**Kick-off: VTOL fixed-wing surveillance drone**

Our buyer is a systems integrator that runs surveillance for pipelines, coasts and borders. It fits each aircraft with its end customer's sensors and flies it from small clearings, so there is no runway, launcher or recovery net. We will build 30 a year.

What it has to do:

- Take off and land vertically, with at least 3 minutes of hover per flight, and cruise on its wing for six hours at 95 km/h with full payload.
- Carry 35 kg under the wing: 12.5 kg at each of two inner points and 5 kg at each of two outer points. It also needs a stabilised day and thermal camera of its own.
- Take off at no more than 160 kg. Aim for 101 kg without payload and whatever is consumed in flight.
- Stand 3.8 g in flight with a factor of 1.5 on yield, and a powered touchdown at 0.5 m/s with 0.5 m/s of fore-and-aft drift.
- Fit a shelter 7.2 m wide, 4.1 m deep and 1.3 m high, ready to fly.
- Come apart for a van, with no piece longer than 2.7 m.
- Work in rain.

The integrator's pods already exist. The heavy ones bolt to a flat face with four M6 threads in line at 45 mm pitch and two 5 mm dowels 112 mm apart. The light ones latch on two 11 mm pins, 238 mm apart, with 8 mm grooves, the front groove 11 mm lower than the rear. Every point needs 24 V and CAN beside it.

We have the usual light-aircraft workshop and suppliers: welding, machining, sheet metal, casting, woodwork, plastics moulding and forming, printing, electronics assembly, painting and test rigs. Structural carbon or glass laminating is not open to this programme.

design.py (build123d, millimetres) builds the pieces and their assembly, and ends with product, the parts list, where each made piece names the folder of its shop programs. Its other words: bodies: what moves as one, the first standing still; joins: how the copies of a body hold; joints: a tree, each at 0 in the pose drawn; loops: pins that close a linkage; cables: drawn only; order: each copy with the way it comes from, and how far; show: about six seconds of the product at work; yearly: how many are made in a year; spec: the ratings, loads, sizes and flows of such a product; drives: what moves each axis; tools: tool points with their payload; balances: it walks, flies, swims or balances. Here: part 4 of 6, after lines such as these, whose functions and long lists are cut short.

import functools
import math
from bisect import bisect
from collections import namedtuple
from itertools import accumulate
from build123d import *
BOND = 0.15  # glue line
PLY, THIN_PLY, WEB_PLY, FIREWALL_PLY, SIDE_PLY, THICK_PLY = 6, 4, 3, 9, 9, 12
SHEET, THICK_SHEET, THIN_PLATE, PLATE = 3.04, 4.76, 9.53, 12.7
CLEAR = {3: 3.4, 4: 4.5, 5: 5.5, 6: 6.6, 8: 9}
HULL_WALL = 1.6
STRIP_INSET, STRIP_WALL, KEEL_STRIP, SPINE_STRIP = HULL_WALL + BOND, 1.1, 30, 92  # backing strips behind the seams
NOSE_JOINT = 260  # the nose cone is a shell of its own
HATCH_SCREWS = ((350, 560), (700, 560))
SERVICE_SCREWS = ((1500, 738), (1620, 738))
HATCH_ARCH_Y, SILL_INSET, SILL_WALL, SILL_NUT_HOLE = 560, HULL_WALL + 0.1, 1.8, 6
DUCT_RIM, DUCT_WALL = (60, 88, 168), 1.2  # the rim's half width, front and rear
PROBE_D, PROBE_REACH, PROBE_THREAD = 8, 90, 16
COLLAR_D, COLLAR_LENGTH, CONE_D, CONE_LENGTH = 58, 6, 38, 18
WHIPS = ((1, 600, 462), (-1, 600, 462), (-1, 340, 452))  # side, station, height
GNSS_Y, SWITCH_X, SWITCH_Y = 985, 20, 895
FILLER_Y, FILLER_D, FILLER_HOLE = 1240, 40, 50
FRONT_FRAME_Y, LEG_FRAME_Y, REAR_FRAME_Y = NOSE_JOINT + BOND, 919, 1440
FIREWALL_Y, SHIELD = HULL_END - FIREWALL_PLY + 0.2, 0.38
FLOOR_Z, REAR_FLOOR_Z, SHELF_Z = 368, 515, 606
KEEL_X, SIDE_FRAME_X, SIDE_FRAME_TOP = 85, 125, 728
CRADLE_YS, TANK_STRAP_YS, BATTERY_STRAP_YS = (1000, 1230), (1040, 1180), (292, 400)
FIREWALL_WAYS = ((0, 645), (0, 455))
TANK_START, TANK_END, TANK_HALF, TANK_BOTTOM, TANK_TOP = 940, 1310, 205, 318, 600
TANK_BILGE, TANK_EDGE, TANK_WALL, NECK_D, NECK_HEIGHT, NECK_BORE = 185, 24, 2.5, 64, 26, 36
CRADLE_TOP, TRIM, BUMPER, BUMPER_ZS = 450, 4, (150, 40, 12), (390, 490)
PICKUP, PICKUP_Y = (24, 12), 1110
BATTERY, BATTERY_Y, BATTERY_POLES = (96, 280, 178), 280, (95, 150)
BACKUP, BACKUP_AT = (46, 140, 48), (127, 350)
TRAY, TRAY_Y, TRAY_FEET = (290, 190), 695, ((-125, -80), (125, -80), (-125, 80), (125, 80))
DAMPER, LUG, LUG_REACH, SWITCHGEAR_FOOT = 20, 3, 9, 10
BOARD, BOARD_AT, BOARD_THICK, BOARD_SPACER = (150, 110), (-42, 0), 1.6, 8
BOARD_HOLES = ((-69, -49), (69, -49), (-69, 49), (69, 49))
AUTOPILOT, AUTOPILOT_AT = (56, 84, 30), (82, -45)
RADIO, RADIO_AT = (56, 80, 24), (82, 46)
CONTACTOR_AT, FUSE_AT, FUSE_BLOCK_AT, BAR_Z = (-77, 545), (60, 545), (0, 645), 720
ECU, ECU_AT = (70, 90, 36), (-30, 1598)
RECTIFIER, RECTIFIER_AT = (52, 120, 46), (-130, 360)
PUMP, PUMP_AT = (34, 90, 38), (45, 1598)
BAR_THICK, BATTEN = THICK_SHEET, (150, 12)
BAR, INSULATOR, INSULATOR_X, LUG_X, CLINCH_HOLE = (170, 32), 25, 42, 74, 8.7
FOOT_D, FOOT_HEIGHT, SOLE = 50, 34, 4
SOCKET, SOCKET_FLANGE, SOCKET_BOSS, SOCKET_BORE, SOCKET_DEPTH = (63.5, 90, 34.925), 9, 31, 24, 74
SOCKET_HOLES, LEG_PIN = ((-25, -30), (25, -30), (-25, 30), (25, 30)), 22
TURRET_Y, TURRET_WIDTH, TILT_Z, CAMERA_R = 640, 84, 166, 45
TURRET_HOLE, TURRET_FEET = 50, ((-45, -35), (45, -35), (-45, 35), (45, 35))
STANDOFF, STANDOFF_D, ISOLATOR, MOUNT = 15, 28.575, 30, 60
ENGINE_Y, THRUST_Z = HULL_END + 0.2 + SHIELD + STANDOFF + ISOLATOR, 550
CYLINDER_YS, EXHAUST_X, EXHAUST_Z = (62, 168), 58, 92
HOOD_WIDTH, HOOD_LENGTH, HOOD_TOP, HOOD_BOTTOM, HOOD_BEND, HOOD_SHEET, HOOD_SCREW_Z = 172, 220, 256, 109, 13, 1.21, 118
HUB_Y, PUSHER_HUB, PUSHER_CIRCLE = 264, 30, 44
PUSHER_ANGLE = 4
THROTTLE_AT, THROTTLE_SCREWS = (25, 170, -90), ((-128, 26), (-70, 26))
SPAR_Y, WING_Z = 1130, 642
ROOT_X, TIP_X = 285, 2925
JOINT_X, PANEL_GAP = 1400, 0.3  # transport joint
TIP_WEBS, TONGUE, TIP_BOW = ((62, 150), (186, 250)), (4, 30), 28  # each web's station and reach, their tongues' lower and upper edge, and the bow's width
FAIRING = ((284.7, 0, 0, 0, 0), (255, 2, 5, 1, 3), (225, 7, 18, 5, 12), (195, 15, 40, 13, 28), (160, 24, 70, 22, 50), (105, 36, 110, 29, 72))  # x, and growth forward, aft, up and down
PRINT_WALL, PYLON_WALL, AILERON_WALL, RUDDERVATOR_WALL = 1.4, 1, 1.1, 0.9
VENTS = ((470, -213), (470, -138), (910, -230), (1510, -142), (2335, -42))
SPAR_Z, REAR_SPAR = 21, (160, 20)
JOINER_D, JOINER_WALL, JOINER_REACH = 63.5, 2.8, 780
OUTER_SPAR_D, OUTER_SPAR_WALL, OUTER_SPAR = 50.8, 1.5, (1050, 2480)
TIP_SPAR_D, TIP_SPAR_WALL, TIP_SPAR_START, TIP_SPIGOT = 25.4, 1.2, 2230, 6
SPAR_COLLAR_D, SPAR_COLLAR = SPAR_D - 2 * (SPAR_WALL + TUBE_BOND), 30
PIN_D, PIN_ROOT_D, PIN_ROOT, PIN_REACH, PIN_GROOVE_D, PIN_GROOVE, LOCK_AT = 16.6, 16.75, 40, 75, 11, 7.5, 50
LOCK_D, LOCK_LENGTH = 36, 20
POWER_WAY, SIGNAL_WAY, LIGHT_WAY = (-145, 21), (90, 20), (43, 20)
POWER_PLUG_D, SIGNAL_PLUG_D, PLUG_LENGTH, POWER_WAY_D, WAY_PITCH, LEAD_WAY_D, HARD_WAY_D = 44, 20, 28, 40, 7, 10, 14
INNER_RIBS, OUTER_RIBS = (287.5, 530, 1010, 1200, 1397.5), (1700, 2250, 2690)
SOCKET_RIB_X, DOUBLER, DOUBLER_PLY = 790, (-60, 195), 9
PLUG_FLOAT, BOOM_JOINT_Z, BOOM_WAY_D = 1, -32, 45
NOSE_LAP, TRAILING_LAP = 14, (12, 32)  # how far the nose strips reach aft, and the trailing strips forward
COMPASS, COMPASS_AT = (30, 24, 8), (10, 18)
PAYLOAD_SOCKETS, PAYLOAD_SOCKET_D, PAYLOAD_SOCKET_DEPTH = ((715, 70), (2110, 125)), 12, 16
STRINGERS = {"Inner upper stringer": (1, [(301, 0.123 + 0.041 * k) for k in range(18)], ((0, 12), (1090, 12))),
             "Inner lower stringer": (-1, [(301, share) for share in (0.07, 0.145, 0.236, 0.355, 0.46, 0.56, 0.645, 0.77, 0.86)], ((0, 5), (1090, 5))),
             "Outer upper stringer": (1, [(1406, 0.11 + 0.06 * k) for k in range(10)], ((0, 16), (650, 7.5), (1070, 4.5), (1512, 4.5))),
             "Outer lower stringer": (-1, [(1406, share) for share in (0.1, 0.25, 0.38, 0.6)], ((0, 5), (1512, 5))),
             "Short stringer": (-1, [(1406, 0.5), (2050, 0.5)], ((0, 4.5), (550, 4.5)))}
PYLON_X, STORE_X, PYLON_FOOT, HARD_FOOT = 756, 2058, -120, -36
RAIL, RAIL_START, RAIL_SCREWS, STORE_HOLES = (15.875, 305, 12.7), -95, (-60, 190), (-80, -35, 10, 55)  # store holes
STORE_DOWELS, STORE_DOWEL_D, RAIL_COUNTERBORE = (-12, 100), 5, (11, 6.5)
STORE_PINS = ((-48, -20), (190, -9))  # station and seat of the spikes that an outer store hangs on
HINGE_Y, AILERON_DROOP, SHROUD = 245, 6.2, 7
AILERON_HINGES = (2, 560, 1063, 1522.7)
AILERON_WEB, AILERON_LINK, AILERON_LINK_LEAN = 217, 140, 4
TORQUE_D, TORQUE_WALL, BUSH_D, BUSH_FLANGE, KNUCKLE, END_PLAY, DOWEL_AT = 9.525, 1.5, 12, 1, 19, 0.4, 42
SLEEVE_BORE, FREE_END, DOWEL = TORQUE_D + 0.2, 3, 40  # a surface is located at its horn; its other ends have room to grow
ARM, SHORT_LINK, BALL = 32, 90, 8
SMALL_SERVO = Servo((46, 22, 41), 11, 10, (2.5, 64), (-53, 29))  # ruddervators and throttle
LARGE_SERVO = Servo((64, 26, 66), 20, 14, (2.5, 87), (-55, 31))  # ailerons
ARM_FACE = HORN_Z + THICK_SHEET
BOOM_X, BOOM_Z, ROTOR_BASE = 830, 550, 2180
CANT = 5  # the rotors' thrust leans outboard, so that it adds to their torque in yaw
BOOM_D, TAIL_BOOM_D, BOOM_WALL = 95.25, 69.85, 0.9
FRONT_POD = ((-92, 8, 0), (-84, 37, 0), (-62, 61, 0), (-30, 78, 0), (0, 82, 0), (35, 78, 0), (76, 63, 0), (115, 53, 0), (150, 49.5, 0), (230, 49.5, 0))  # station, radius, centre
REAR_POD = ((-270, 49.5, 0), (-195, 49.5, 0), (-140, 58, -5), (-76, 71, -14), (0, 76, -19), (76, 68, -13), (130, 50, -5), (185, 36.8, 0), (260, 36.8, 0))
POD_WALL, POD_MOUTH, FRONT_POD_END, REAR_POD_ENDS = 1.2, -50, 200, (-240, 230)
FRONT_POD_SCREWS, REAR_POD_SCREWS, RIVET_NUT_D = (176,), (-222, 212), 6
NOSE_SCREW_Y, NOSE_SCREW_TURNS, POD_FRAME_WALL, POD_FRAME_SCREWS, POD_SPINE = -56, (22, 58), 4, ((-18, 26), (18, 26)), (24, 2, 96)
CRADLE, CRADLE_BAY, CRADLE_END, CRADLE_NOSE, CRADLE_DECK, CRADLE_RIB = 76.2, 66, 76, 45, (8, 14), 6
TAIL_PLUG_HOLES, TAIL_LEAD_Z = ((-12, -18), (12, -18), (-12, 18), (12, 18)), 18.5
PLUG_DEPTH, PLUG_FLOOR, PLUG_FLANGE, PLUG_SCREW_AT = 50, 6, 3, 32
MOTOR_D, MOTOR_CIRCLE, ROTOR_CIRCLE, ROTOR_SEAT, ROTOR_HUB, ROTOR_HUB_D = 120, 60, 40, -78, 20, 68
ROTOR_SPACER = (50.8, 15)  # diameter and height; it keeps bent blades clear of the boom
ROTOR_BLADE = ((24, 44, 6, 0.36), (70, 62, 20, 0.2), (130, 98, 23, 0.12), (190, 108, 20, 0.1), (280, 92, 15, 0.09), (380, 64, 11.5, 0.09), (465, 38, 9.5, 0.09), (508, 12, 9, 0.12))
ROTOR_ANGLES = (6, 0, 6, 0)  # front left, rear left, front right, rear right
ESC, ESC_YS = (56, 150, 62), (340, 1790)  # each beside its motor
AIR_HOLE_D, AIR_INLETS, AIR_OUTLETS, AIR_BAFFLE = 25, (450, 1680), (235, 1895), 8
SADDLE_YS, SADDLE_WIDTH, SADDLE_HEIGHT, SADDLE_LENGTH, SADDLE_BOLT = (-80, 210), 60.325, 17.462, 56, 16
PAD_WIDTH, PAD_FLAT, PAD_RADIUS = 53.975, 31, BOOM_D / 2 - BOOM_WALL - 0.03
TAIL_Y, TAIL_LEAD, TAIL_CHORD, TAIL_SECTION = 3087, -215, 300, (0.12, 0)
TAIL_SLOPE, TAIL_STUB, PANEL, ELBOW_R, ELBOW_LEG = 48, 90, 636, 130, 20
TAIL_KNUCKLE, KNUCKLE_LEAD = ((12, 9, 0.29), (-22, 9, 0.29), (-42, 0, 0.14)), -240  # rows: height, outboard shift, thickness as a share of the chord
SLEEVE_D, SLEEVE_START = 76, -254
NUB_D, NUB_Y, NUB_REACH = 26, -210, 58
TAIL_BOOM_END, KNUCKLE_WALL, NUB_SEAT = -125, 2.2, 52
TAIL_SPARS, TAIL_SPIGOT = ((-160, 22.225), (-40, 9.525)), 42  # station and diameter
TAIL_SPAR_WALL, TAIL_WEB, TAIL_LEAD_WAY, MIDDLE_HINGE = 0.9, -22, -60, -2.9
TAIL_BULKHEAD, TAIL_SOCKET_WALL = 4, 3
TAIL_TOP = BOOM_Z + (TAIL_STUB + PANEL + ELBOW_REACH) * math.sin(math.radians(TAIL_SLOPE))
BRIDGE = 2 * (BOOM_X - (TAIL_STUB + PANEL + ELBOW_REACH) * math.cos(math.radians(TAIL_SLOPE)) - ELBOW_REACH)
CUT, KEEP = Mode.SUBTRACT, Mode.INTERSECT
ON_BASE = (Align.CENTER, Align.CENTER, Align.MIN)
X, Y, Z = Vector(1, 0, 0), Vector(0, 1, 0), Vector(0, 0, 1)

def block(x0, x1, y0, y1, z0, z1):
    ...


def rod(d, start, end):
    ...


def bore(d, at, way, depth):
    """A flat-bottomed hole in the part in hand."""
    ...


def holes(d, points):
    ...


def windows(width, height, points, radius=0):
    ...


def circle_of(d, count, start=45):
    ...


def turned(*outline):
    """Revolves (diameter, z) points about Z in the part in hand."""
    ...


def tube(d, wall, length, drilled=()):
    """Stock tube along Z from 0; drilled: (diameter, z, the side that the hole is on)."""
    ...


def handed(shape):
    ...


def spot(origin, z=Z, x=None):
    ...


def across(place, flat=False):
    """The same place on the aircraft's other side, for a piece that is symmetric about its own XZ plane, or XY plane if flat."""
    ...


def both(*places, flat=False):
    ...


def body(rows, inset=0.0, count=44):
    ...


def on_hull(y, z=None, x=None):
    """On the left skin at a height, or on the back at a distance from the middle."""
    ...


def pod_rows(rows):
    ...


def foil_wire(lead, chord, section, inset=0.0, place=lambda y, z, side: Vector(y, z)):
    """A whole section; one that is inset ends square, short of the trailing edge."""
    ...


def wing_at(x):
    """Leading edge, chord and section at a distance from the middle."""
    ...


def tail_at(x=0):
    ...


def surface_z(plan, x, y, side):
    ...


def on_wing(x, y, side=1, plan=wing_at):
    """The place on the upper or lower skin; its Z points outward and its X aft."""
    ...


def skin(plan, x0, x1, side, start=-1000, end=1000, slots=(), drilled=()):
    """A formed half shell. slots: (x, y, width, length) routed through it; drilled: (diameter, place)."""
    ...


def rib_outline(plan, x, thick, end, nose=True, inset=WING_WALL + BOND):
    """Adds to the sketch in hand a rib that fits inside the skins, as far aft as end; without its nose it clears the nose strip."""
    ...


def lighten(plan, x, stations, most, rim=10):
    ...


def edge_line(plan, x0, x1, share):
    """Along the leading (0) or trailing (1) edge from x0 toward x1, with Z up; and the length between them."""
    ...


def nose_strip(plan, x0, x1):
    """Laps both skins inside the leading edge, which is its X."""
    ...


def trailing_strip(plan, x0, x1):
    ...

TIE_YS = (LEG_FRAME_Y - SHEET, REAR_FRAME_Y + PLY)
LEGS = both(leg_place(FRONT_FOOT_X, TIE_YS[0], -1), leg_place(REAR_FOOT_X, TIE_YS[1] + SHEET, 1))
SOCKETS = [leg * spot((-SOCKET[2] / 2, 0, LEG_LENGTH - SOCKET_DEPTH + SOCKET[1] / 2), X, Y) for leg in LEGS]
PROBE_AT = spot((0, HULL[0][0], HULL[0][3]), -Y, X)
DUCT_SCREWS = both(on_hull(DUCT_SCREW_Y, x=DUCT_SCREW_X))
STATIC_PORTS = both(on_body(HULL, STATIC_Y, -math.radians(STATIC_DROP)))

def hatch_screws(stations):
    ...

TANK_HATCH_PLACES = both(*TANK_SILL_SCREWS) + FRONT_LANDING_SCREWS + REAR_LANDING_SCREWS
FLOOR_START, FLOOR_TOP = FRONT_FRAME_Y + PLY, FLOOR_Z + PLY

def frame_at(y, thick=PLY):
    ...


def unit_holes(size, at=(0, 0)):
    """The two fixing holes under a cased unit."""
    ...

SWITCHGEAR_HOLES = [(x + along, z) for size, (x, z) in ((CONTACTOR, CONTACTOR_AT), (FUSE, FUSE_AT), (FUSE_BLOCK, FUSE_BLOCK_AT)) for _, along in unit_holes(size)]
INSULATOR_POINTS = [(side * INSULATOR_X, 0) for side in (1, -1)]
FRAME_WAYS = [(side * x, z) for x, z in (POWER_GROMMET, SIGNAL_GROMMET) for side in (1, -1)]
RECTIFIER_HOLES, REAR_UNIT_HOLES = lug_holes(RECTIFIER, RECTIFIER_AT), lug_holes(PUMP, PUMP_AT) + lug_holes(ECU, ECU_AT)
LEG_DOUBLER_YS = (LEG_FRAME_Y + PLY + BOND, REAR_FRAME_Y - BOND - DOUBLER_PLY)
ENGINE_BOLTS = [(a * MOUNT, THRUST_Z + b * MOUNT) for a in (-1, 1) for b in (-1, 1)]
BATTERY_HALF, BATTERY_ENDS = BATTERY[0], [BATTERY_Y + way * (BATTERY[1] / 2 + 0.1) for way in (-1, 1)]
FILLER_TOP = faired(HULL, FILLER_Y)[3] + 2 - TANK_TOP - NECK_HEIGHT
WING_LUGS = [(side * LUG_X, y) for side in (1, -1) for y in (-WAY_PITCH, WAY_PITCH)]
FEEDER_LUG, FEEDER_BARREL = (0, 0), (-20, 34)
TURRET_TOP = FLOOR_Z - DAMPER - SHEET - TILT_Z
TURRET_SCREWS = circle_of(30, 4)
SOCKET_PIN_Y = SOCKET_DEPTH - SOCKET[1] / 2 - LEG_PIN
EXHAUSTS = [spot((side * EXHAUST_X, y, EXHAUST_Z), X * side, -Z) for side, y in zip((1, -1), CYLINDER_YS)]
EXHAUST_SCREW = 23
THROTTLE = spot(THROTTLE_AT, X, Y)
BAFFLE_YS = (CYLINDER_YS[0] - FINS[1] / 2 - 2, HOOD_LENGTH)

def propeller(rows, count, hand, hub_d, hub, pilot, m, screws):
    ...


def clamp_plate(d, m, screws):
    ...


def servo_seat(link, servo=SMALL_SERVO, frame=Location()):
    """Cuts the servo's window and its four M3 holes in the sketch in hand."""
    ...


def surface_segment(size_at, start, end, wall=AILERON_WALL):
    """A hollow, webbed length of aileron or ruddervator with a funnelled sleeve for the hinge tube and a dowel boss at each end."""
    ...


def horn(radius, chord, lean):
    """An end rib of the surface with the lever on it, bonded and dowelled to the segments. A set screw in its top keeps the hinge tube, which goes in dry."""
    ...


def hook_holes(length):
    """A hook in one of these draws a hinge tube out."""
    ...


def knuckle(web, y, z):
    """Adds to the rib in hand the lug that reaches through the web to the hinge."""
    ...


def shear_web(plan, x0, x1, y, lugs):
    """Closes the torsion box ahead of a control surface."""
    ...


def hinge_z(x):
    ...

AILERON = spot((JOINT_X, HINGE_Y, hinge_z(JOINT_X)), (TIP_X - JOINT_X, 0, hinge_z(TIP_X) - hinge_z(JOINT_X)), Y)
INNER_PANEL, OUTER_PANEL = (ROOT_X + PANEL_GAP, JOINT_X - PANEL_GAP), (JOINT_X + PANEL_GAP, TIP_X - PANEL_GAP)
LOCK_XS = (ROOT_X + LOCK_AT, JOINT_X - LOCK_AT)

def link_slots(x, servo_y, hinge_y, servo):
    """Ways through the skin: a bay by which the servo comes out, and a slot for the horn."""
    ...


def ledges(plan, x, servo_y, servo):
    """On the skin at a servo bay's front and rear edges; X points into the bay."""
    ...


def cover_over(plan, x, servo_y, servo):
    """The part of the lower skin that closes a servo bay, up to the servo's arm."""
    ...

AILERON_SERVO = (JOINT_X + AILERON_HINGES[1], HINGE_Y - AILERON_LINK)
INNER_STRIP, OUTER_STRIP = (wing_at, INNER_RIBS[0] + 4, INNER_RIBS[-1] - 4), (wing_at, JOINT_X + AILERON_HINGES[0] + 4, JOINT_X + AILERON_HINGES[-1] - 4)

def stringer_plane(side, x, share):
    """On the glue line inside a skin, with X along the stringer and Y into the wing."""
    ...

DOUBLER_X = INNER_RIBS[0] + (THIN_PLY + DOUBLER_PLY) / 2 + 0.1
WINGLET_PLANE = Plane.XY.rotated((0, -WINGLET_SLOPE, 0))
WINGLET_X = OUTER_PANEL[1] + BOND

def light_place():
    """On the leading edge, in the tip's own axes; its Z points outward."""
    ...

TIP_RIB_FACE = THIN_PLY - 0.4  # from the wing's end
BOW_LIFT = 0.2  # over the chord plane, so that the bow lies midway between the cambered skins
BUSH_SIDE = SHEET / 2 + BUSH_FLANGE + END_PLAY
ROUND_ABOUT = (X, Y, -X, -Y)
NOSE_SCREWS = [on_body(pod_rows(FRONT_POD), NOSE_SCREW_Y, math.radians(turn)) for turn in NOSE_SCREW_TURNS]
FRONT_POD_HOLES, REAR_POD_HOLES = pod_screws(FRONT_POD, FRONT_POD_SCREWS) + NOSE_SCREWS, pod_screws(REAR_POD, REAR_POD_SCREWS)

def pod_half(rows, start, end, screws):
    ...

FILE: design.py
@functools.cache
def make_left_front_pod():
    return pod_half(FRONT_POD, -100, FRONT_POD_END, FRONT_POD_HOLES)


@functools.cache
def make_left_rear_pod():
    return pod_half(REAR_POD, *REAR_POD_ENDS, REAR_POD_HOLES)


def make_pod_frame():
    """A bulkhead on the front cradle's nose that both pod halves are screwed to, with a strip that backs their seam."""
    rows, inset, (width, wall, end) = pod_rows(FRONT_POD), POD_WALL + 0.1, POD_SPINE
    with BuildPart() as part:
        add(body(rows, inset))
        add(block(-width / 2, width / 2, -100, end, POD_MOUTH + 4, 100) - block(-50, 50, -CRADLE_NOSE, 200, -100, 0) + block(-100, 100, -CRADLE_NOSE - 16, -CRADLE_NOSE, 12, 100), mode=KEEP)
        add(body(rows, inset + wall) - block(-100, 100, -CRADLE_NOSE - POD_FRAME_WALL, -CRADLE_NOSE, 12, 100), mode=CUT)
        for plane in map(Plane, both(*NOSE_SCREWS)):
            add(rod(10, plane.origin - plane.z_dir * (inset + 1), plane.origin - plane.z_dir * (inset + 9)))
            bore(5, plane.origin, -plane.z_dir, inset + 12)
        for x, z in POD_FRAME_SCREWS:
            bore(CLEAR[4], (x, -CRADLE_NOSE, z), -Y, POD_FRAME_WALL)
    return part.part


def make_rivet_nut():
    """Its origin is under the head."""
    with BuildPart() as part:
        turned((4, -9.5), (RIVET_NUT_D - 0.5, -9.5), (RIVET_NUT_D, -9), (RIVET_NUT_D, 0), (7, 0), (7, 0.5), (4, 0.5))
    return part.part


def make_right_front_pod():
    return handed(make_left_front_pod())


def make_right_rear_pod():
    return handed(make_left_rear_pod())


def make_motor_stator():
    """The base, bearing tube and wound core of an outrunner that hangs from its cradle."""
    top = CRADLE_DECK[0]
    with BuildPart() as part:
        turned((0, top), (108, top), (112, top - 4), (112, -8), (44, -8), (44, -15), (102, -15), (102, -52), (44, -52), (44, -58), (20.1, -58), (20.1, 0), (0, 0))
        with PolarLocations(42, 18):
            with Locations((0, 0, -33.5)):
                Box(20, 3, 37, mode=CUT)
        add(block(-13, 13, 50, 60, -8, 3))
        for x, y in circle_of(MOTOR_CIRCLE, 4):
            bore(6, (x, y, top), -Z, 12)
    return part.part


def make_motor_bell():
    with BuildPart() as part:
        turned((0, -0.2), (20, -0.2), (20, -58.2), (30, -58.2), (30, -61), (100, -61), (104, -55), (104, -10), (MOTOR_D, -10), (MOTOR_D, -58), (102, -68), (ROTOR_HUB_D + 8, -70), (ROTOR_HUB_D, ROTOR_SEAT),
               (15, ROTOR_SEAT), (15, ROTOR_SEAT - 11), (13, ROTOR_SEAT - 12), (0, ROTOR_SEAT - 12))
        for x, y in circle_of(88, 10):
            bore(10, (x, y, -60), -Z, 12)
        for x, y in circle_of(ROTOR_CIRCLE, 4):
            bore(6, (x, y, ROTOR_SEAT), Z, 13)
    return part.part


def lift_rotor(hand):
    return propeller(ROTOR_BLADE, 2, hand, ROTOR_HUB_D, ROTOR_HUB, 15, 6, circle_of(ROTOR_CIRCLE, 4))


def make_clockwise_rotor():
    return lift_rotor(-1)


def make_anticlockwise_rotor():
    return lift_rotor(1)


def make_rotor_plate():
    return clamp_plate(ROTOR_HUB_D - 4, 6, circle_of(ROTOR_CIRCLE, 4))


def make_rotor_spacer():
    """Centred on the motor's spigot, with a like spigot for the rotor; its origin is on the rotor's hub."""
    d, height = ROTOR_SPACER
    with BuildPart() as part:
        turned((0, -12), (13, -12), (15, -11), (15, 0), (d, 0), (d, height), (0, height))
        bore(15.1, (0, 0, height), -Z, 12.5)
        for x, y in circle_of(ROTOR_CIRCLE, 4):
            bore(CLEAR[6], (x, y, 0), Z, height)
    return part.part


def make_speed_controller():
    """Its fan blows toward -Y through a finned tunnel. The supply comes in under the tunnel's inlet, and the phases leave under its outlet."""
    width, length, height = ESC
    with BuildPart() as part:
        Box(*ESC, align=ON_BASE)
        chamfer(part.edges().filter_by(Axis.Y), 2)
        for x in range(-21, 22, 7):
            add(block(x - 2.5, x + 2.5, -length, length, 26, height - 3), mode=CUT)
        for y in (-SADDLE_BOLT, SADDLE_BOLT):
            bore(6, (0, y, 0), Z, 9)
    return part.part


LOGIC_LANE = (31, 14)  # where the ruddervator's lead passes the rear controller


def air_baffle(ways):
    """Closes the boom round a controller, so that its fan draws outside air."""
    width, _, height = ESC
    with BuildPart() as part:
        with BuildSketch():
            Circle(BOOM_D / 2 - BOOM_WALL)
            windows(width, 2 * height, [(0, -PAD_FLAT)], 2)
            windows(BOOM_D, BOOM_D, [(0, 0.2 - PAD_FLAT - BOOM_D / 2)])
            for d, point in ways:
                holes(d, [point])
        extrude(amount=AIR_BAFFLE / 2, both=True)
    return part.part


def make_front_air_baffle():
    return air_baffle([])


def make_rear_air_baffle():
    return air_baffle([(7, LOGIC_LANE)])


# ---------------------------------------------------------------- tail (X along the span, Y aft from the hinge)

TAIL_OUTER = dict(plan=tail_at, x0=PANEL_GAP / 2 - PANEL / 2, x1=PANEL / 2 - PANEL_GAP / 2, side=1, end=-SHROUD)
TAIL_INNER = {**TAIL_OUTER, "side": -1, "slots": link_slots(MIDDLE_HINGE, -SHORT_LINK, 0, SMALL_SERVO)}
TAIL_COVER = cover_over(tail_at, MIDDLE_HINGE, -SHORT_LINK, SMALL_SERVO)
BRIDGE_SKIN = dict(plan=tail_at, x0=PANEL_GAP / 2 - BRIDGE / 2, x1=BRIDGE / 2 - PANEL_GAP / 2, side=1)
END_HINGE = PANEL / 2 - SHEET / 2 - BOND
TAIL_STRIP, BRIDGE_STRIP = (tail_at, 3 - END_HINGE, END_HINGE - 3), (tail_at, 1 - BRIDGE / 2, BRIDGE / 2 - 1)


def make_outer_tail_skin():
    return skin(**TAIL_OUTER)


def make_inner_tail_skin():
    return skin(**TAIL_INNER)


def make_tail_servo_cover():
    return skin(**TAIL_COVER)


def make_bridge_skin():
    return skin(**BRIDGE_SKIN)


def make_tail_nose_strip():
    return nose_strip(*TAIL_STRIP)


def make_bridge_nose_strip():
    return nose_strip(*BRIDGE_STRIP)


def make_bridge_trailing_strip():
    return trailing_strip(*BRIDGE_STRIP)


def tail_spar_holes():
    for y, d in TAIL_SPARS:
        holes(d + 2 * BOND, [(y, 0)])


def tail_rib(servo):
    with BuildPart() as part:
        with BuildSketch():
            rib_outline(tail_at, 0, SHEET, TAIL_WEB - 0.1, nose=not servo)
            knuckle(TAIL_WEB, 0, 0)
            tail_spar_holes()
            holes(LEAD_WAY_D, [(TAIL_LEAD_WAY, 0)])
            servo_seat(SHORT_LINK) if servo else lighten(tail_at, 0, (-125, -92), 24, 6)
        extrude(amount=SHEET / 2, both=True)
    return part.part


def make_tail_end_rib():
    return tail_rib(False)


def make_tail_servo_rib():
    return tail_rib(True)


def make_bridge_rib():
    with BuildPart() as part:
        with BuildSketch():
            rib_outline(tail_at, 0, THIN_PLY, TAIL_LEAD + TAIL_CHORD - TRAILING_LAP[1] - 1, nose=False)
            tail_spar_holes()
            lighten(tail_at, 0, (-122, -82), 22, 7)
        extrude(amount=THIN_PLY / 2, both=True)
    return part.part


def make_tail_web():
    return shear_web(tail_at, 2 - END_HINGE, END_HINGE - 2, TAIL_WEB, [(MIDDLE_HINGE, 0)])


def make_tail_spar():
    return tube(TAIL_SPARS[0][1], TAIL_SPAR_WALL, PANEL + 2 * TAIL_SPIGOT)


def make_tail_rear_spar():
    return tube(TAIL_SPARS[1][1], TAIL_SPAR_WALL, PANEL + 2 * TAIL_SPIGOT)


def make_bridge_spar():
    return tube(TAIL_SPARS[0][1], TAIL_SPAR_WALL, BRIDGE + 2 * TAIL_SPIGOT)


def make_bridge_rear_spar():
    return tube(TAIL_SPARS[1][1], TAIL_SPAR_WALL, BRIDGE + 2 * TAIL_SPIGOT)


def ruddervator_at(s=0):
    return surface_z(tail_at, 0, 0, 1) - 1, TAIL_LEAD + TAIL_CHORD


RUDDERVATOR = (MIDDLE_HINGE + ARM_FACE + 0.1, END_HINGE - BUSH_SIDE - FREE_END)  # two lengths a side


def make_ruddervator():
    return surface_segment(ruddervator_at, *RUDDERVATOR, RUDDERVATOR_WALL)


def make_ruddervator_horn():
    return horn(*ruddervator_at(), 0)


RUDDERVATOR_TUBE = 2 * END_HINGE + SHEET


def make_ruddervator_tube():
    return tube(TORQUE_D, TORQUE_WALL, RUDDERVATOR_TUBE, hook_holes(RUDDERVATOR_TUBE))


def bulkheads():
    """Cuts a wall under each tail spar out of the hollow in hand."""
    for y, _ in TAIL_SPARS:
        add(block(-200, 200, y - TAIL_BULKHEAD / 2, y + TAIL_BULKHEAD / 2, -200, 200), mode=CUT)


def spar_sockets(face, way):
    """Adds a socket for each tail spar to the piece in hand, from a point on its end face inward."""
    for y, d in TAIL_SPARS:
        add(rod(d + 2 * TAIL_SOCKET_WALL, face + Y * y, face + Y * y + way * (TAIL_SPIGOT + TAIL_SOCKET_WALL)))
        bore(d + 2 * BOND, face + Y * y, way, TAIL_SPIGOT + 0.3)


def make_tail_elbow():
    """Its origin is the centre of the bend."""
    ends = [Rot(0, side * TAIL_SLOPE / 2, 0) * Pos(0, 0, ELBOW_R) for side in (-1, 1)]

    def bend(inset):
        face = Face(foil_wire(*tail_at(), inset, lambda y, z, side: Vector(0, y, z)))
        return [Solid.revolve(ends[0] * face, TAIL_SLOPE, Axis.Y), *(end * Solid.extrude(face, X * side * ELBOW_LEG) for end, side in zip(ends, (-1, 1)))]
    with BuildPart() as hollow:
        add(bend(PRINT_WALL))
        bulkheads()
    with BuildPart() as part:
        add(bend(0))
        add(hollow.part, mode=CUT)
        for end, side in zip(map(Plane, ends), (-1, 1)):
            spar_sockets(end.from_local_coords((side * ELBOW_LEG, 0, 0)), end.x_dir * -side)
    return part.part


UP_THE_TAIL = Vector(-math.cos(math.radians(TAIL_SLOPE)), 0, math.sin(math.radians(TAIL_SLOPE)))
NUB = Rot(0, CANT, 0) * spot((0, NUB_Y, 0), -X)


def knuckle_form(hollow):
    """The tail's section flares to a shoulder outboard of the boom, drops past it and steps in under it."""
    stub = foil_wire(*tail_at(), PRINT_WALL * hollow, lambda y, z, side: UP_THE_TAIL * TAIL_STUB + Y * y + UP_THE_TAIL.cross(-Y) * z)
    wall, chord = KNUCKLE_WALL * hollow, TAIL_LEAD + TAIL_CHORD - KNUCKLE_LEAD
    level = lambda height, shift, thick: foil_wire(KNUCKLE_LEAD, chord, (thick, 0), wall, lambda y, z, side: Vector(shift + z, y, max(height, TAIL_KNUCKLE[-1][0] + wall)))
    return Solid.make_loft([stub, *(level(*row) for row in TAIL_KNUCKLE)], ruled=True)

@functools.cache
def make_left_tail_root():
    """Its origin is on the boom's axis, under the hinge line. A screw in the inboard nub pins the boom in its sleeve, and backs up the bond."""
    nub = Plane(NUB)
    with BuildPart() as hollow:
        add(knuckle_form(True))
        bulkheads()
        add(spot(UP_THE_TAIL * TAIL_STUB, UP_THE_TAIL, Y) * block(TAIL_SPARS[1][0], 200, -50, 50, -PRINT_WALL, 1), mode=CUT)
    with BuildPart() as boss:
        add(rod(NUB_D, nub.origin, nub.origin + nub.z_dir * NUB_REACH))
        fillet(boss.edges().filter_by(GeomType.CIRCLE).sort_by(Axis.X)[0], 6)
    with BuildPart() as part:
        add(knuckle_form(False))
        add(hollow.part, mode=CUT)
        add(rod(SLEEVE_D, Y * SLEEVE_START, Y * (TAIL_BOOM_END + 3)))
        add(boss.part)
        spar_sockets(UP_THE_TAIL * TAIL_STUB, -UP_THE_TAIL)
        bore(TAIL_BOOM_D + 2 * BOND, Y * TAIL_BOOM_END, -Y, 200)
        bore(TAIL_BOOM_D - 6, Y * TAIL_BOOM_END, Y, 3)
        add(Solid.make_cone(TAIL_BOOM_D / 2 + 1, TAIL_BOOM_D / 2, 1, Plane(Y * SLEEVE_START, z_dir=Y)), mode=CUT)
        for d, depth in ((11, NUB_REACH - NUB_SEAT), (7, NUB_REACH - 30)):
            bore(d, nub.origin + nub.z_dir * NUB_REACH, -nub.z_dir, depth)
        bore(TORQUE_D + 1, UP_THE_TAIL * TAIL_STUB, -UP_THE_TAIL, 2 * TAIL_STUB)  # the hinge tube draws out here
    return part.part


def make_right_tail_root():
    return handed(make_left_tail_root())


# ---------------------------------------------------------------- standard parts

def hex_socket(across_flats, top, depth):
    with Locations(Plane.XY.offset(top - depth)):
        add(Solid.extrude(Face(Wire.make_polygon(circle_of(across_flats / math.cos(math.pi / 6), 6, 0))), Z * depth), mode=CUT)


def shank(m, length):
    return [(0, -length), (0.8 * m, -length), (m, 0.1 * m - length), (m, 0)]


@functools.cache
def cap_screw(m, length):
    head, key = {3: (5.5, 2.5), 4: (7, 3), 5: (8.5, 4), 6: (10, 5), 8: (13, 6)}[m]
    with BuildPart() as part:
        turned(*shank(m, length), (head, 0), (head, 0.9 * m), (0.9 * head, m), (0, m))
        hex_socket(key, m, 0.55 * m)
    return part.part


@functools.cache
def button_screw(m, length):
    head, key = {3: (5.7, 2), 4: (7.6, 2.5), 5: (9.5, 3), 6: (10.5, 4)}[m]
    with BuildPart() as part:
        turned(*shank(m, length), (head, 0), (head, 0.08 * m), (0.9 * head, 0.22 * m), (0.5 * head, 0.55 * m), (0, 0.55 * m))
        hex_socket(key, 0.55 * m, 0.33 * m)
    return part.part


def set_screw(m, length):
    with BuildPart() as part:
        turned(*shank(m, length), (0, 0))
        hex_socket(m / 2, 0, 0.65 * m)
    return part.part


def nut(m, across_flats, height):
    with BuildPart() as part:
        with BuildSketch():
            RegularPolygon(across_flats / 2, 6, major_radius=False)
            Circle(m / 2, mode=CUT)
        extrude(amount=height)
    return part.part


def tee_nut(m):
    """A flanged nut that is bonded into plywood from behind; its origin is under the flange."""
    with BuildPart() as part:
        turned((m, 0.5 - PLY), (m + 1.7, 0.5 - PLY), (m + 1.7, 0), (m + 11, 0), (m + 11, 1.2), (m, 1.2))
    return part.part


def anchor_nut():
    """An M4 nut whose spigot is bonded in a formed strip from behind; its origin is under the flange."""
    with BuildPart() as part:
        turned((4, -1.2), (SILL_NUT_HOLE - 0.2, -1.2), (SILL_NUT_HOLE - 0.2, 0), (12, 0), (12, 1), (7, 1), (7, 4.8), (4, 4.8))
    return part.part


def clinch_nut():
    with BuildPart() as part:
        turned((6, -0.9), (CLINCH_HOLE, -0.9), (CLINCH_HOLE, 0), (11, 0), (11, 4), (6, 4))
    return part.part


def ring(outside, inside, z0, z1):
    with BuildPart() as part:
        turned((inside, z0), (outside, z0), (outside, z1), (inside, z1))
    return part.part


# ---------------------------------------------------------------- where the copies stand: the left side's first, then the right side's

HERE, WING, ENGINE, TURRET = Location(), Pos(0, SPAR_Y, WING_Z), Pos(0, ENGINE_Y, THRUST_Z), Pos(0, TURRET_Y, TILT_Z)


def upright(x, y=0, z=0):
    """Z along the span and X aft."""
    return spot((x, y, z), X, Y)


def in_wings(*places, flat=False):
    return both(*(WING * place for place in places), flat=flat)


def ribs(*stations):
    return in_wings(*map(upright, stations), flat=True)


def either_side(*places):
    """Copies that are only shifted across."""
    return [Pos(side * x, 0, 0) * place for side in (1, -1) for x, place in places]


def on_booms(*places, cant=CANT):
    return [Pos(side * BOOM_X, 0, BOOM_Z) * Rot(0, side * cant, 0) * place for side in (1, -1) for place in places]


def each(frames, *places):
    return [frame * place for frame in frames for place in places]


def heads(points, z, way=1):
    """Screws or nuts that bear at a height and stand up (1) or down (-1) from it."""
    return [spot((x, y, z), Z * way) for x, y in points]


def round_tube(d, z):
    return [spot(side * d / 2 + Z * z, side) for side in ROUND_ABOUT]


BATTERY_Z, REAR_FLOOR_TOP = FLOOR_TOP + PLY, REAR_FLOOR_Z + PLY
ON_TRAY = Pos(0, TRAY_Y, FLOOR_TOP + DAMPER + THIN_PLY)
ON_BOARD = ON_TRAY * Pos(*BOARD_AT, BOARD_SPACER + BOARD_THICK)
ON_LEG_FRAME = spot((0, LEG_FRAME_Y, 0), -Y, X)
ON_BAR = ON_LEG_FRAME * Pos(0, BAR_Z, INSULATOR)
CONTACTOR_PLACE, FUSE_PLACE, FUSE_BLOCK_PLACE = (ON_LEG_FRAME * Pos(*at) * Rot(0, 0, 90) for at in (CONTACTOR_AT, FUSE_AT, FUSE_BLOCK_AT))
FILLER = Pos(0, FILLER_Y, TANK_TOP + NECK_HEIGHT)
HATCH_PLACES, SERVICE_PLACES = hatch_screws(HATCH_SCREWS), hatch_screws(SERVICE_SCREWS)
WHIP_PLACES = [on_hull(y, z) if side > 0 else across(on_hull(y, z)) for side, y, z in WHIPS]
GNSS, SWITCHES = on_hull(GNSS_Y, x=0), both(on_hull(SWITCH_Y, x=SWITCH_X))
PROBE = PROBE_AT * Pos(0, 0, COLLAR_LENGTH)
FEET = both(Pos(LEGS[0].position.X, LEGS[0].position.Y, 0))
SHIELD_Y = FIREWALL_Y + FIREWALL_PLY + SHIELD
CRANK = ENGINE * spot((0, HUB_Y, 0), Y, -Z) * Rot(0, 0, -PUSHER_ANGLE)

AILERON_LINE = WING * AILERON
LOCK_COLLARS = in_wings(*(spot((x, *REAR_SPAR), X, Z) for x in LOCK_XS))
RAILS = either_side((PYLON_X, WING * Pos(0, 0, PYLON_FOOT)))
SPIKES = in_wings(*(spot((STORE_X, y, z), -Z, X) for y, z in STORE_PINS))
TIP = WING * Pos(WINGLET_X, 0, 0) * Location(WINGLET_PLANE)
LIGHTS = both(TIP * light_place() * Pos(0, 0, 3 * BOND))

MOTORS = on_booms(HERE, Pos(0, ROTOR_BASE, 0) * Rot(0, 0, 180))
BELLS = [motor * Rot(0, 0, angle) for motor, angle in zip(MOTORS, ROTOR_ANGLES)]
ROTORS = each(BELLS, Pos(0, 0, ROTOR_SEAT - ROTOR_SPACER[1] - ROTOR_HUB))
BOOM_PLUGS = each(MOTORS, spot((0, CRADLE_END, 0), Y, -X))
TAIL_PLUGS = each(MOTORS[1::2], spot((0, -CRADLE_END, 0), -Y, X))
SADDLES = on_booms(*(spot((0, SPAR_Y + y, 0), Y, -X) for y in SADDLE_YS), cant=0)
TAIL_SOCKETS = each(TAIL_PLUGS, Pos(0, TAIL_LEAD_Z, PLUG_FLOOR))
CONTROLLERS = on_booms(*(Pos(0, y, -PAD_FLAT) * Rot(0, 0, turn) for y, turn in zip(ESC_YS, (0, 180))))
RIVET_NUTS = on_booms(*both(*(spot((d / 2, y, 0), X) for d, y in ((BOOM_D, FRONT_POD_SCREWS[0]), (BOOM_D, ROTOR_BASE + REAR_POD_SCREWS[0]), (TAIL_BOOM_D, ROTOR_BASE + REAR_POD_SCREWS[1])))))
PAYLOAD_PLACES = in_wings(*(on_wing(x, y, -1) * Pos(0, 0, 0.03) for x, y in PAYLOAD_SOCKETS))
COMPASSES = in_wings(spot((OUTER_RIBS[-1] - THIN_PLY / 2 - 0.1, *COMPASS_AT), -X, Y))

TAIL_ROOTS = either_side((BOOM_X, Pos(0, TAIL_Y, BOOM_Z)))
NUBS = both(TAIL_ROOTS[0] * NUB * Pos(0, 0, NUB_SEAT))
PANELS = [Pos(side * p.X, p.Y, p.Z) * Rot(0, side * TAIL_SLOPE, 0) for p in [TAIL_ROOTS[0].position + UP_THE_TAIL * (TAIL_STUB + PANEL / 2)] for side in (1, -1)]
TAIL_HINGES, TAIL_BRIDGE = each(PANELS, upright(0)), Pos(0, TAIL_Y, TAIL_TOP)
LEDGES = {"Wing": in_wings(*ledges(wing_at, *AILERON_SERVO, LARGE_SERVO)), "Tail": each(PANELS, *ledges(tail_at, MIDDLE_HINGE, -SHORT_LINK, SMALL_SERVO))}


def in_linkages(place):
    """A place in each of the five parallelogram linkages: ailerons, ruddervators, throttle. It is a function of the link's length."""
    aileron = AILERON_LINE * Pos(0, 0, AILERON_HINGES[1]) * Rot(0, 0, AILERON_LINK_LEAN)
    return both(aileron * place(AILERON_LINK)) + each([*each(TAIL_HINGES, Pos(0, 0, MIDDLE_HINGE)), ENGINE * THROTTLE], place(SHORT_LINK))


SERVOS = in_linkages(lambda link: Pos(-link, 0, 0))
SERVO_AXES = in_linkages(lambda link: Pos(-link, 0, 0) * Rot(0, 0, -90))
HORN_AXES = in_linkages(lambda link: Rot(0, 0, -90))
BALLS = [axis * Pos(ARM, 0, ARM_FACE + BALL / 2) for pair in zip(SERVO_AXES, HORN_AXES) for axis in pair]
LINK_ENDS = [spot(a.position, Plane(a).z_dir, b.position - a.position) for pair in zip(BALLS[::2], BALLS[1::2]) for a, b in (pair, pair[::-1])]
PUSHRODS = each(LINK_ENDS[::2], spot((12, 0, 0), -X))


def bushes(hinges):
    return [*(Pos(0, 0, s + SHEET / 2) for s in hinges[:-1]), spot((0, 0, hinges[-1] - SHEET / 2), -Z)]


def on_ailerons(*places, flat=False):
    return both(*(AILERON_LINE * Rot(0, 0, -AILERON_DROOP) * place for place in places), flat=flat)


def hinge_ribs(number):
    s = AILERON_HINGES[number - 1]
    return both(AILERON_LINE * Pos(-HINGE_Y, -hinge_z(JOINT_X + s), s), flat=True)


def cable_bushes(k):
    """Where the light's and the ruddervator's leads pass metal ribs, on the left (0) or right (1)."""
    return [*each([hinge_ribs(number)[k] for number in (2, 3, 4)], Pos(*LIGHT_WAY, -SHEET / 2)),
            *(PANELS[k] * upright(x - SHEET / 2, TAIL_LEAD_WAY) for x in (MIDDLE_HINGE, (END_HINGE, -END_HINGE)[k]))]


def strip_place(strip, share):
    return Location(edge_line(*strip, share)[0])


def turned_over(place):
    """The same place on the aircraft's other side, for a piece that is mirrored about its own YZ plane."""
    return across(place) * Rot(0, 0, 180)


def tail_spars(frames, length, number):
    return each(frames, upright(-length / 2 - TAIL_SPIGOT, TAIL_SPARS[number][0]))


AT = {
    "Left fuselage half": [HERE], "Right fuselage half": [HERE], "Nose cone": [HERE], "Front hatch": [HERE], "Service hatch": [HERE],
    "Left sill": [HERE], "Right sill": [HERE], "Hatch landing": [HERE], "Service sill": [HERE], "Inlet duct": [HERE],
    "Front keel strip": [HERE], "Rear keel strip": [HERE], "Spine strip": [HERE], "Hatch seal": [HERE],
    "Sill nut": each(HATCH_PLACES + SERVICE_PLACES, spot((0, 0, -SILL_INSET - SILL_WALL - BOND), -Z)),
    "Hatch screw": HATCH_PLACES + each(SERVICE_PLACES, Pos(0, 0, 0.05)),
    "Tank hatch": [HERE], "Left tank sill": [HERE], "Right tank sill": [HERE], "Front tank landing": [HERE], "Rear tank landing": [HERE], "Middle keel strip": [HERE],
    "Tank hatch nut": each(TANK_HATCH_PLACES, spot((0, 0, -SILL_INSET - SILL_WALL - BOND), -Z)),
    "Tank hatch screw": TANK_HATCH_PLACES,
    "Duct nut": each(DUCT_SCREWS, spot((0, 0, -SILL_INSET - DUCT_WALL - BOND), -Z)),
    "Duct screw": DUCT_SCREWS,
    "Probe collar": [PROBE_AT],
    "Pitot probe": [PROBE],
    "Tee static port": STATIC_PORTS[:1], "Elbow static port": STATIC_PORTS[1:],
    "Probe nut": [PROBE_AT * spot((0, 0, -HULL_WALL), -Z)],
    "Streamer": [PROBE * Pos(0, 0, PROBE_REACH / 2)],
    "Whip antenna": WHIP_PLACES,
    "Antenna nut": each(WHIP_PLACES, spot((0, 0, -HULL_WALL - 0.1), -Z)),
    "Satellite antenna": [GNSS],
    "Arming key": SWITCHES[:1],
    "Ignition switch": SWITCHES[1:],
    "Panel nut": each([GNSS * Pos(0, 0, -BOND - STRIP_WALL), *SWITCHES], spot((0, 0, -HULL_WALL - 0.3), -Z)),

    "Nose ring": [frame_at(NOSE_JOINT - PLY)],
    "Front frame": [frame_at(FRONT_FRAME_Y)],
    "Hatch arch": [frame_at(HATCH_ARCH_Y, THIN_PLY)],
    "Leg frame": [frame_at(LEG_FRAME_Y)],
    "Rear frame": [frame_at(REAR_FRAME_Y)],
    "Front leg tie": [frame_at(TIE_YS[0], SHEET)],
    "Rear leg tie": [frame_at(TIE_YS[1], SHEET)],
    "Front leg doubler": both(frame_at(LEG_DOUBLER_YS[0], DOUBLER_PLY), flat=True),
    "Rear leg doubler": both(frame_at(LEG_DOUBLER_YS[1], DOUBLER_PLY), flat=True),
    "Frame grommet": [spot((x, LEG_FRAME_Y, z), Y) for x, z in FRAME_WAYS],
    "Firewall": [frame_at(FIREWALL_Y, FIREWALL_PLY)],
    "Fire shield": [frame_at(FIREWALL_Y + FIREWALL_PLY, SHIELD)],
    "Grommet": [spot((x, FIREWALL_Y, z), Y) for x, z in FIREWALL_WAYS],
    "Floor": [Pos(0, 0, FLOOR_Z + PLY / 2)],
    "Keel beam": both(upright(KEEL_X, 0, FLOOR_Z), flat=True),
    "Rear floor": [Pos(0, 0, REAR_FLOOR_Z + PLY / 2)],
    "Shelf": [Pos(0, 0, SHELF_Z + PLY / 2)],
    "Side frame": both(upright(SIDE_FRAME_X), flat=True),

    "Fuel tank": [HERE],
    "Front tank cradle": [frame_at(CRADLE_YS[0])],
    "Rear tank cradle": [frame_at(CRADLE_YS[1])],
    "Tank pad": [Pos(0, y, (TANK_TOP + SHELF_Z) / 2) for y in TANK_STRAP_YS],
    "Tank strap": [frame_at(y, 0) for y in TANK_STRAP_YS],
    "Cradle trim": [frame_at(y) for y in CRADLE_YS],
    "Tank bumper": [ON_LEG_FRAME * Pos(0, z, -PLY - BUMPER[2] / 2) for z in BUMPER_ZS],
    "Filler seal": [FILLER],
    "Fuel filler": [FILLER],
    "Filler collar": [FILLER * Pos(0, 0, FILLER_TOP)],
    "Fuel pickup": [Pos(0, PICKUP_Y, TANK_BOTTOM + TANK_WALL)],
    "Fuel pump": [Pos(*PUMP_AT, REAR_FLOOR_TOP)],
    "Engine controller": [Pos(*ECU_AT, REAR_FLOOR_TOP)],
    "Rectifier": [Pos(*RECTIFIER_AT, FLOOR_TOP)],
    "Floor nut": heads(RECTIFIER_HOLES, FLOOR_Z, -1) + heads(REAR_UNIT_HOLES, REAR_FLOOR_Z, -1),
    "Floor screw": heads(RECTIFIER_HOLES, FLOOR_TOP + LUG) + heads(REAR_UNIT_HOLES, REAR_FLOOR_TOP + LUG),

    "Battery tray": [Pos(0, 0, BATTERY_Z - PLY / 2)],
    "Lift battery": either_side((BATTERY[0] / 2, Pos(0, BATTERY_Y, BATTERY_Z))),
    "Battery strap": [spot((0, y, FLOOR_Z), -Y, X) for y in BATTERY_STRAP_YS],
    "Battery stop": [Pos(0, y + way * BATTEN[1] / 2, BATTERY_Z + PLY / 2) for y, way in zip(BATTERY_ENDS, (-1, 1))],
    "Backup battery": [Pos(*BACKUP_AT, FLOOR_TOP)],
    "Backup strap": [spot((*BACKUP_AT, FLOOR_Z), -Y, X)],
    "Contactor": [CONTACTOR_PLACE], "Main fuse": [FUSE_PLACE], "Fuse block": [FUSE_BLOCK_PLACE],
    "Switchgear nut": each([ON_LEG_FRAME], *heads(SWITCHGEAR_HOLES, -PLY, -1)),
    "Switchgear screw": each([ON_LEG_FRAME], *heads(SWITCHGEAR_HOLES, SWITCHGEAR_FOOT)),
    "Insulator": each([ON_BAR], *heads(INSULATOR_POINTS, -INSULATOR)),
    "Insulator screw": each([ON_BAR], *heads(INSULATOR_POINTS, -INSULATOR - PLY, -1)),
    "Bus bar": [ON_BAR * Pos(0, 0, BAR_THICK / 2)],
    "Bar nut": each([ON_BAR], *heads(INSULATOR_POINTS, BAR_THICK)),
    "Wing lug": each([ON_BAR], *(spot((x, y, BAR_THICK), Z, X * x) for x, y in WING_LUGS)),
    "Feeder lug": [ON_BAR * Pos(*FEEDER_LUG, BAR_THICK)],
    "Lug screw": each([ON_BAR], *heads([*WING_LUGS, FEEDER_LUG], BAR_THICK + 2)),
    "Lug nut": each([ON_BAR], *heads([*WING_LUGS, FEEDER_LUG], 0, -1)),

    "Tray damper": each([ON_TRAY], *heads(TRAY_FEET, -THIN_PLY - DAMPER)),
    "Turret damper": each([Pos(0, TURRET_Y, 0)], *heads(TURRET_FEET, FLOOR_Z - DAMPER)),
    "Damper screw": each([Pos(0, TRAY_Y, 0)], *heads(TRAY_FEET, FLOOR_Z, -1)) + each([Pos(0, TURRET_Y, 0)], *heads(TURRET_FEET, FLOOR_TOP)),
    "Avionics tray": [ON_TRAY * Pos(0, 0, -THIN_PLY / 2)],
    "Tray screw": each([ON_TRAY], *heads(TRAY_FEET, 0)),
    "Autopilot": [ON_TRAY * Pos(*AUTOPILOT_AT)],
    "Radio": [ON_TRAY * Pos(*RADIO_AT)],
    "Unit screw": each([ON_TRAY], *heads(unit_holes(AUTOPILOT, AUTOPILOT_AT) + unit_holes(RADIO, RADIO_AT), -THIN_PLY, -1)),
    "Power board": [ON_BOARD * Pos(0, 0, -BOARD_THICK)],
    "Board spacer": each([ON_BOARD], *heads(BOARD_HOLES, -BOARD_THICK - BOARD_SPACER)),
    "Board screw": each([ON_BOARD], *heads(BOARD_HOLES, 0)),
    "Spacer screw": each([ON_BOARD], *heads(BOARD_HOLES, -BOARD_THICK - BOARD_SPACER - THIN_PLY, -1)),
    "Camera plate": [TURRET * Pos(0, 0, TURRET_TOP + SHEET / 2)],
    "Plate screw": each([TURRET], *heads(TURRET_FEET, TURRET_TOP, -1)),
    "Turret screw": each([TURRET], *heads(TURRET_SCREWS, TURRET_TOP + SHEET)),
    "Turret base": [TURRET], "Turret yoke": [TURRET], "Camera": [TURRET],

    "Leg": LEGS,
    "Leg socket": SOCKETS,
    "Socket washer": each(SOCKETS, *heads(SOCKET_HOLES, -SHEET - PLY, -1)),
    "Socket screw": each(SOCKETS, *heads(SOCKET_HOLES, -SHEET - PLY - 1.6, -1)),
    "Leg washer": each(SOCKETS, Pos(0, SOCKET_PIN_Y, SOCKET[2])),
    "Leg screw": each(SOCKETS, Pos(0, SOCKET_PIN_Y, SOCKET[2] + 0.8)),
    "Foot": FEET,
    "Ferrule": LEGS[1::2],
    "Sole": each(FEET, Pos(0, 0, SOLE / 2)),

    "Engine standoff": [spot((x, SHIELD_Y, z), Y) for x, z in ENGINE_BOLTS],
    "Isolator": [spot((x, SHIELD_Y + STANDOFF, z), Y) for x, z in ENGINE_BOLTS],
    "Firewall washer": [spot((x, FIREWALL_Y, z), -Y) for x, z in ENGINE_BOLTS],
    "Firewall bolt": [spot((x, FIREWALL_Y - 2, z), -Y) for x, z in ENGINE_BOLTS],
    "Engine bolt": [spot((x, ENGINE_Y + 8, z), Y) for x, z in ENGINE_BOLTS],
    "Engine": [ENGINE],
    "Crank hub": [CRANK],
    "Throttle lever": HORN_AXES[4:],
    "Throttle bracket": [ENGINE * THROTTLE],
    "Bracket screw": each([ENGINE * THROTTLE], *heads(THROTTLE_SCREWS, SHEET / 2)),
    "Silencer": each([ENGINE], *EXHAUSTS),
    "Silencer screw": each(each([ENGINE], *EXHAUSTS), *heads([(0, -EXHAUST_SCREW), (0, EXHAUST_SCREW)], 5)),
    "Cooling hood": [ENGINE],
    "Front baffle": [ENGINE * spot((0, BAFFLE_YS[0], 0), Y, -X)],
    "Rear baffle": [ENGINE * spot((0, BAFFLE_YS[1], 0), -Y, X)],
    "Hood screw": both(*(ENGINE * spot((HOOD_WIDTH / 2, y, HOOD_SCREW_Z), X) for y in CYLINDER_YS)),
    "Pusher": [CRANK * spot((0, 0, PUSHER_HUB), -Z, X)],
    "Pusher plate": [CRANK * Pos(0, 0, PUSHER_HUB + THICK_SHEET / 2)],
    "Pusher screw": each([CRANK], *heads(circle_of(PUSHER_CIRCLE, 6, 30), PUSHER_HUB + THICK_SHEET)),

    "Joiner": [WING * upright(-JOINER_REACH, 0, SPAR_Z)],
    "Cross tube": [WING * upright(PANEL_GAP - ROOT_X, *REAR_SPAR)],
    "Lock pin": in_wings(upright(ROOT_X - PIN_ROOT, *REAR_SPAR), spot((JOINT_X + PIN_ROOT, *REAR_SPAR), -X)),
    "Lock collar": each(LOCK_COLLARS, Pos(0, 0, -LOCK_LENGTH / 2)),
    "Lock screw": each(LOCK_COLLARS, spot((PIN_GROOVE_D / 2 + 12, 0, 0), X)),
    **{f"{side} {piece}": [WING] for side in ("Left", "Right")
       for piece in ("upper fairing", "lower fairing", "inner upper skin", "inner lower skin", "outer upper skin", "outer lower skin")},
    "Fairing rib": ribs(FAIRING[0][0] - THIN_PLY / 2),
    "Root rib": ribs(ROOT_X - PANEL_GAP - THICK_PLY / 2),
    "Power socket": in_wings(upright(ROOT_X, *POWER_WAY)),
    "Power plug": in_wings(spot((ROOT_X, *POWER_WAY), -X, Y)),
    "Root signal socket": in_wings(upright(ROOT_X, *SIGNAL_WAY)),
    "Signal socket": in_wings(upright(JOINT_X, *SIGNAL_WAY)),
    "Signal plug": in_wings(*(spot((x, *SIGNAL_WAY), -X, Y) for x in (ROOT_X, JOINT_X))),
    "Inner spar": in_wings(upright(INNER_PANEL[0], 0, SPAR_Z)),
    "Inner rear spar": in_wings(spot((INNER_PANEL[0], *REAR_SPAR), X, Z)),
    "Outer spar": in_wings(upright(OUTER_SPAR[0], 0, SPAR_Z)),
    "Joiner collar": in_wings(*(spot((x, 0, SPAR_Z), -X) for x in (INNER_PANEL[0] + SPAR_COLLAR, JOINER_REACH - 2))),
    "Spar collar": in_wings(*(upright(x, 0, SPAR_Z) for x in (OUTER_SPAR[0] + 2, INNER_PANEL[1] - SPAR_COLLAR))),
    "Outer rear spar": in_wings(upright(OUTER_PANEL[0], *REAR_SPAR)),
    "Tip spar": in_wings(upright(TIP_SPAR_START, *SIGNAL_WAY)),
    **{f"Inner rib {k}": ribs(x) for k, x in enumerate(INNER_RIBS, 1)},
    **{f"Outer rib {k}": ribs(x) for k, x in enumerate(OUTER_RIBS, 1)},
    **{f"Hinge rib {k}": hinge_ribs(k) for k in (1, 2, 3, 4)},

    "Socket rib": ribs(SOCKET_RIB_X), "Root doubler": ribs(DOUBLER_X),
    **{name: in_wings(*(Location(stringer_plane(side, *start)) for start in starts), flat=True) for name, (side, starts, _) in STRINGERS.items()},
    **{f"{side} {panel} nose strip": [turn(WING * strip_place(strip, 0))] for panel, strip in (("inner", INNER_STRIP), ("outer", OUTER_STRIP))
       for side, turn in (("Left", Location), ("Right", turned_over))},
    "Trailing strip": [WING * strip_place(INNER_STRIP, 1), turned_over(WING * strip_place(INNER_STRIP, 1) * Pos(edge_line(*INNER_STRIP, 1)[1], 0, 0))],
    "Boom power socket": in_wings(spot((BOOM_X, POWER_WAY[0], BOOM_JOINT_Z), -Z, X)),
    "Boom power plug": in_wings(Pos(BOOM_X, POWER_WAY[0], BOOM_JOINT_Z)),
    "Payload socket": PAYLOAD_PLACES,
    "Compass": COMPASSES,
    "Boom rib": ribs(BOOM_X), "Pylon rib": ribs(PYLON_X), "Store rib": ribs(STORE_X),
    "Pylon fairing": either_side((PYLON_X, WING)),
    "Store rail": RAILS,
    "Store spike": SPIKES,
    "Rail bolt": each(RAILS, *heads([(0, y) for y in RAIL_SCREWS], RAIL_COUNTERBORE[1] - RAIL[2], -1)),
    "Vent": in_wings(*(on_wing(x, y) * Pos(0, 0, -0.04) for x, y in VENTS)),
    **{f"{side} {half} tip skin": [turn(TIP)] for half in ("upper", "lower") for side, turn in (("Left", Location), ("Right", turned_over))},
    "Tip rib": ribs(WINGLET_X + TIP_RIB_FACE - THIN_PLY / 2),
    **{f"{end} tip web": in_wings(spot((WINGLET_X, y, 0), -Y, X), flat=True) for end, (y, _) in zip(("Front", "Rear"), TIP_WEBS)},
    "Tip bow": both(TIP * Pos(0, 0, BOW_LIFT), flat=True),
    "Red light": LIGHTS[:1], "Green light": LIGHTS[1:],
    "Aileron web": in_wings(frame_at(AILERON_WEB, WEB_PLY), flat=True),
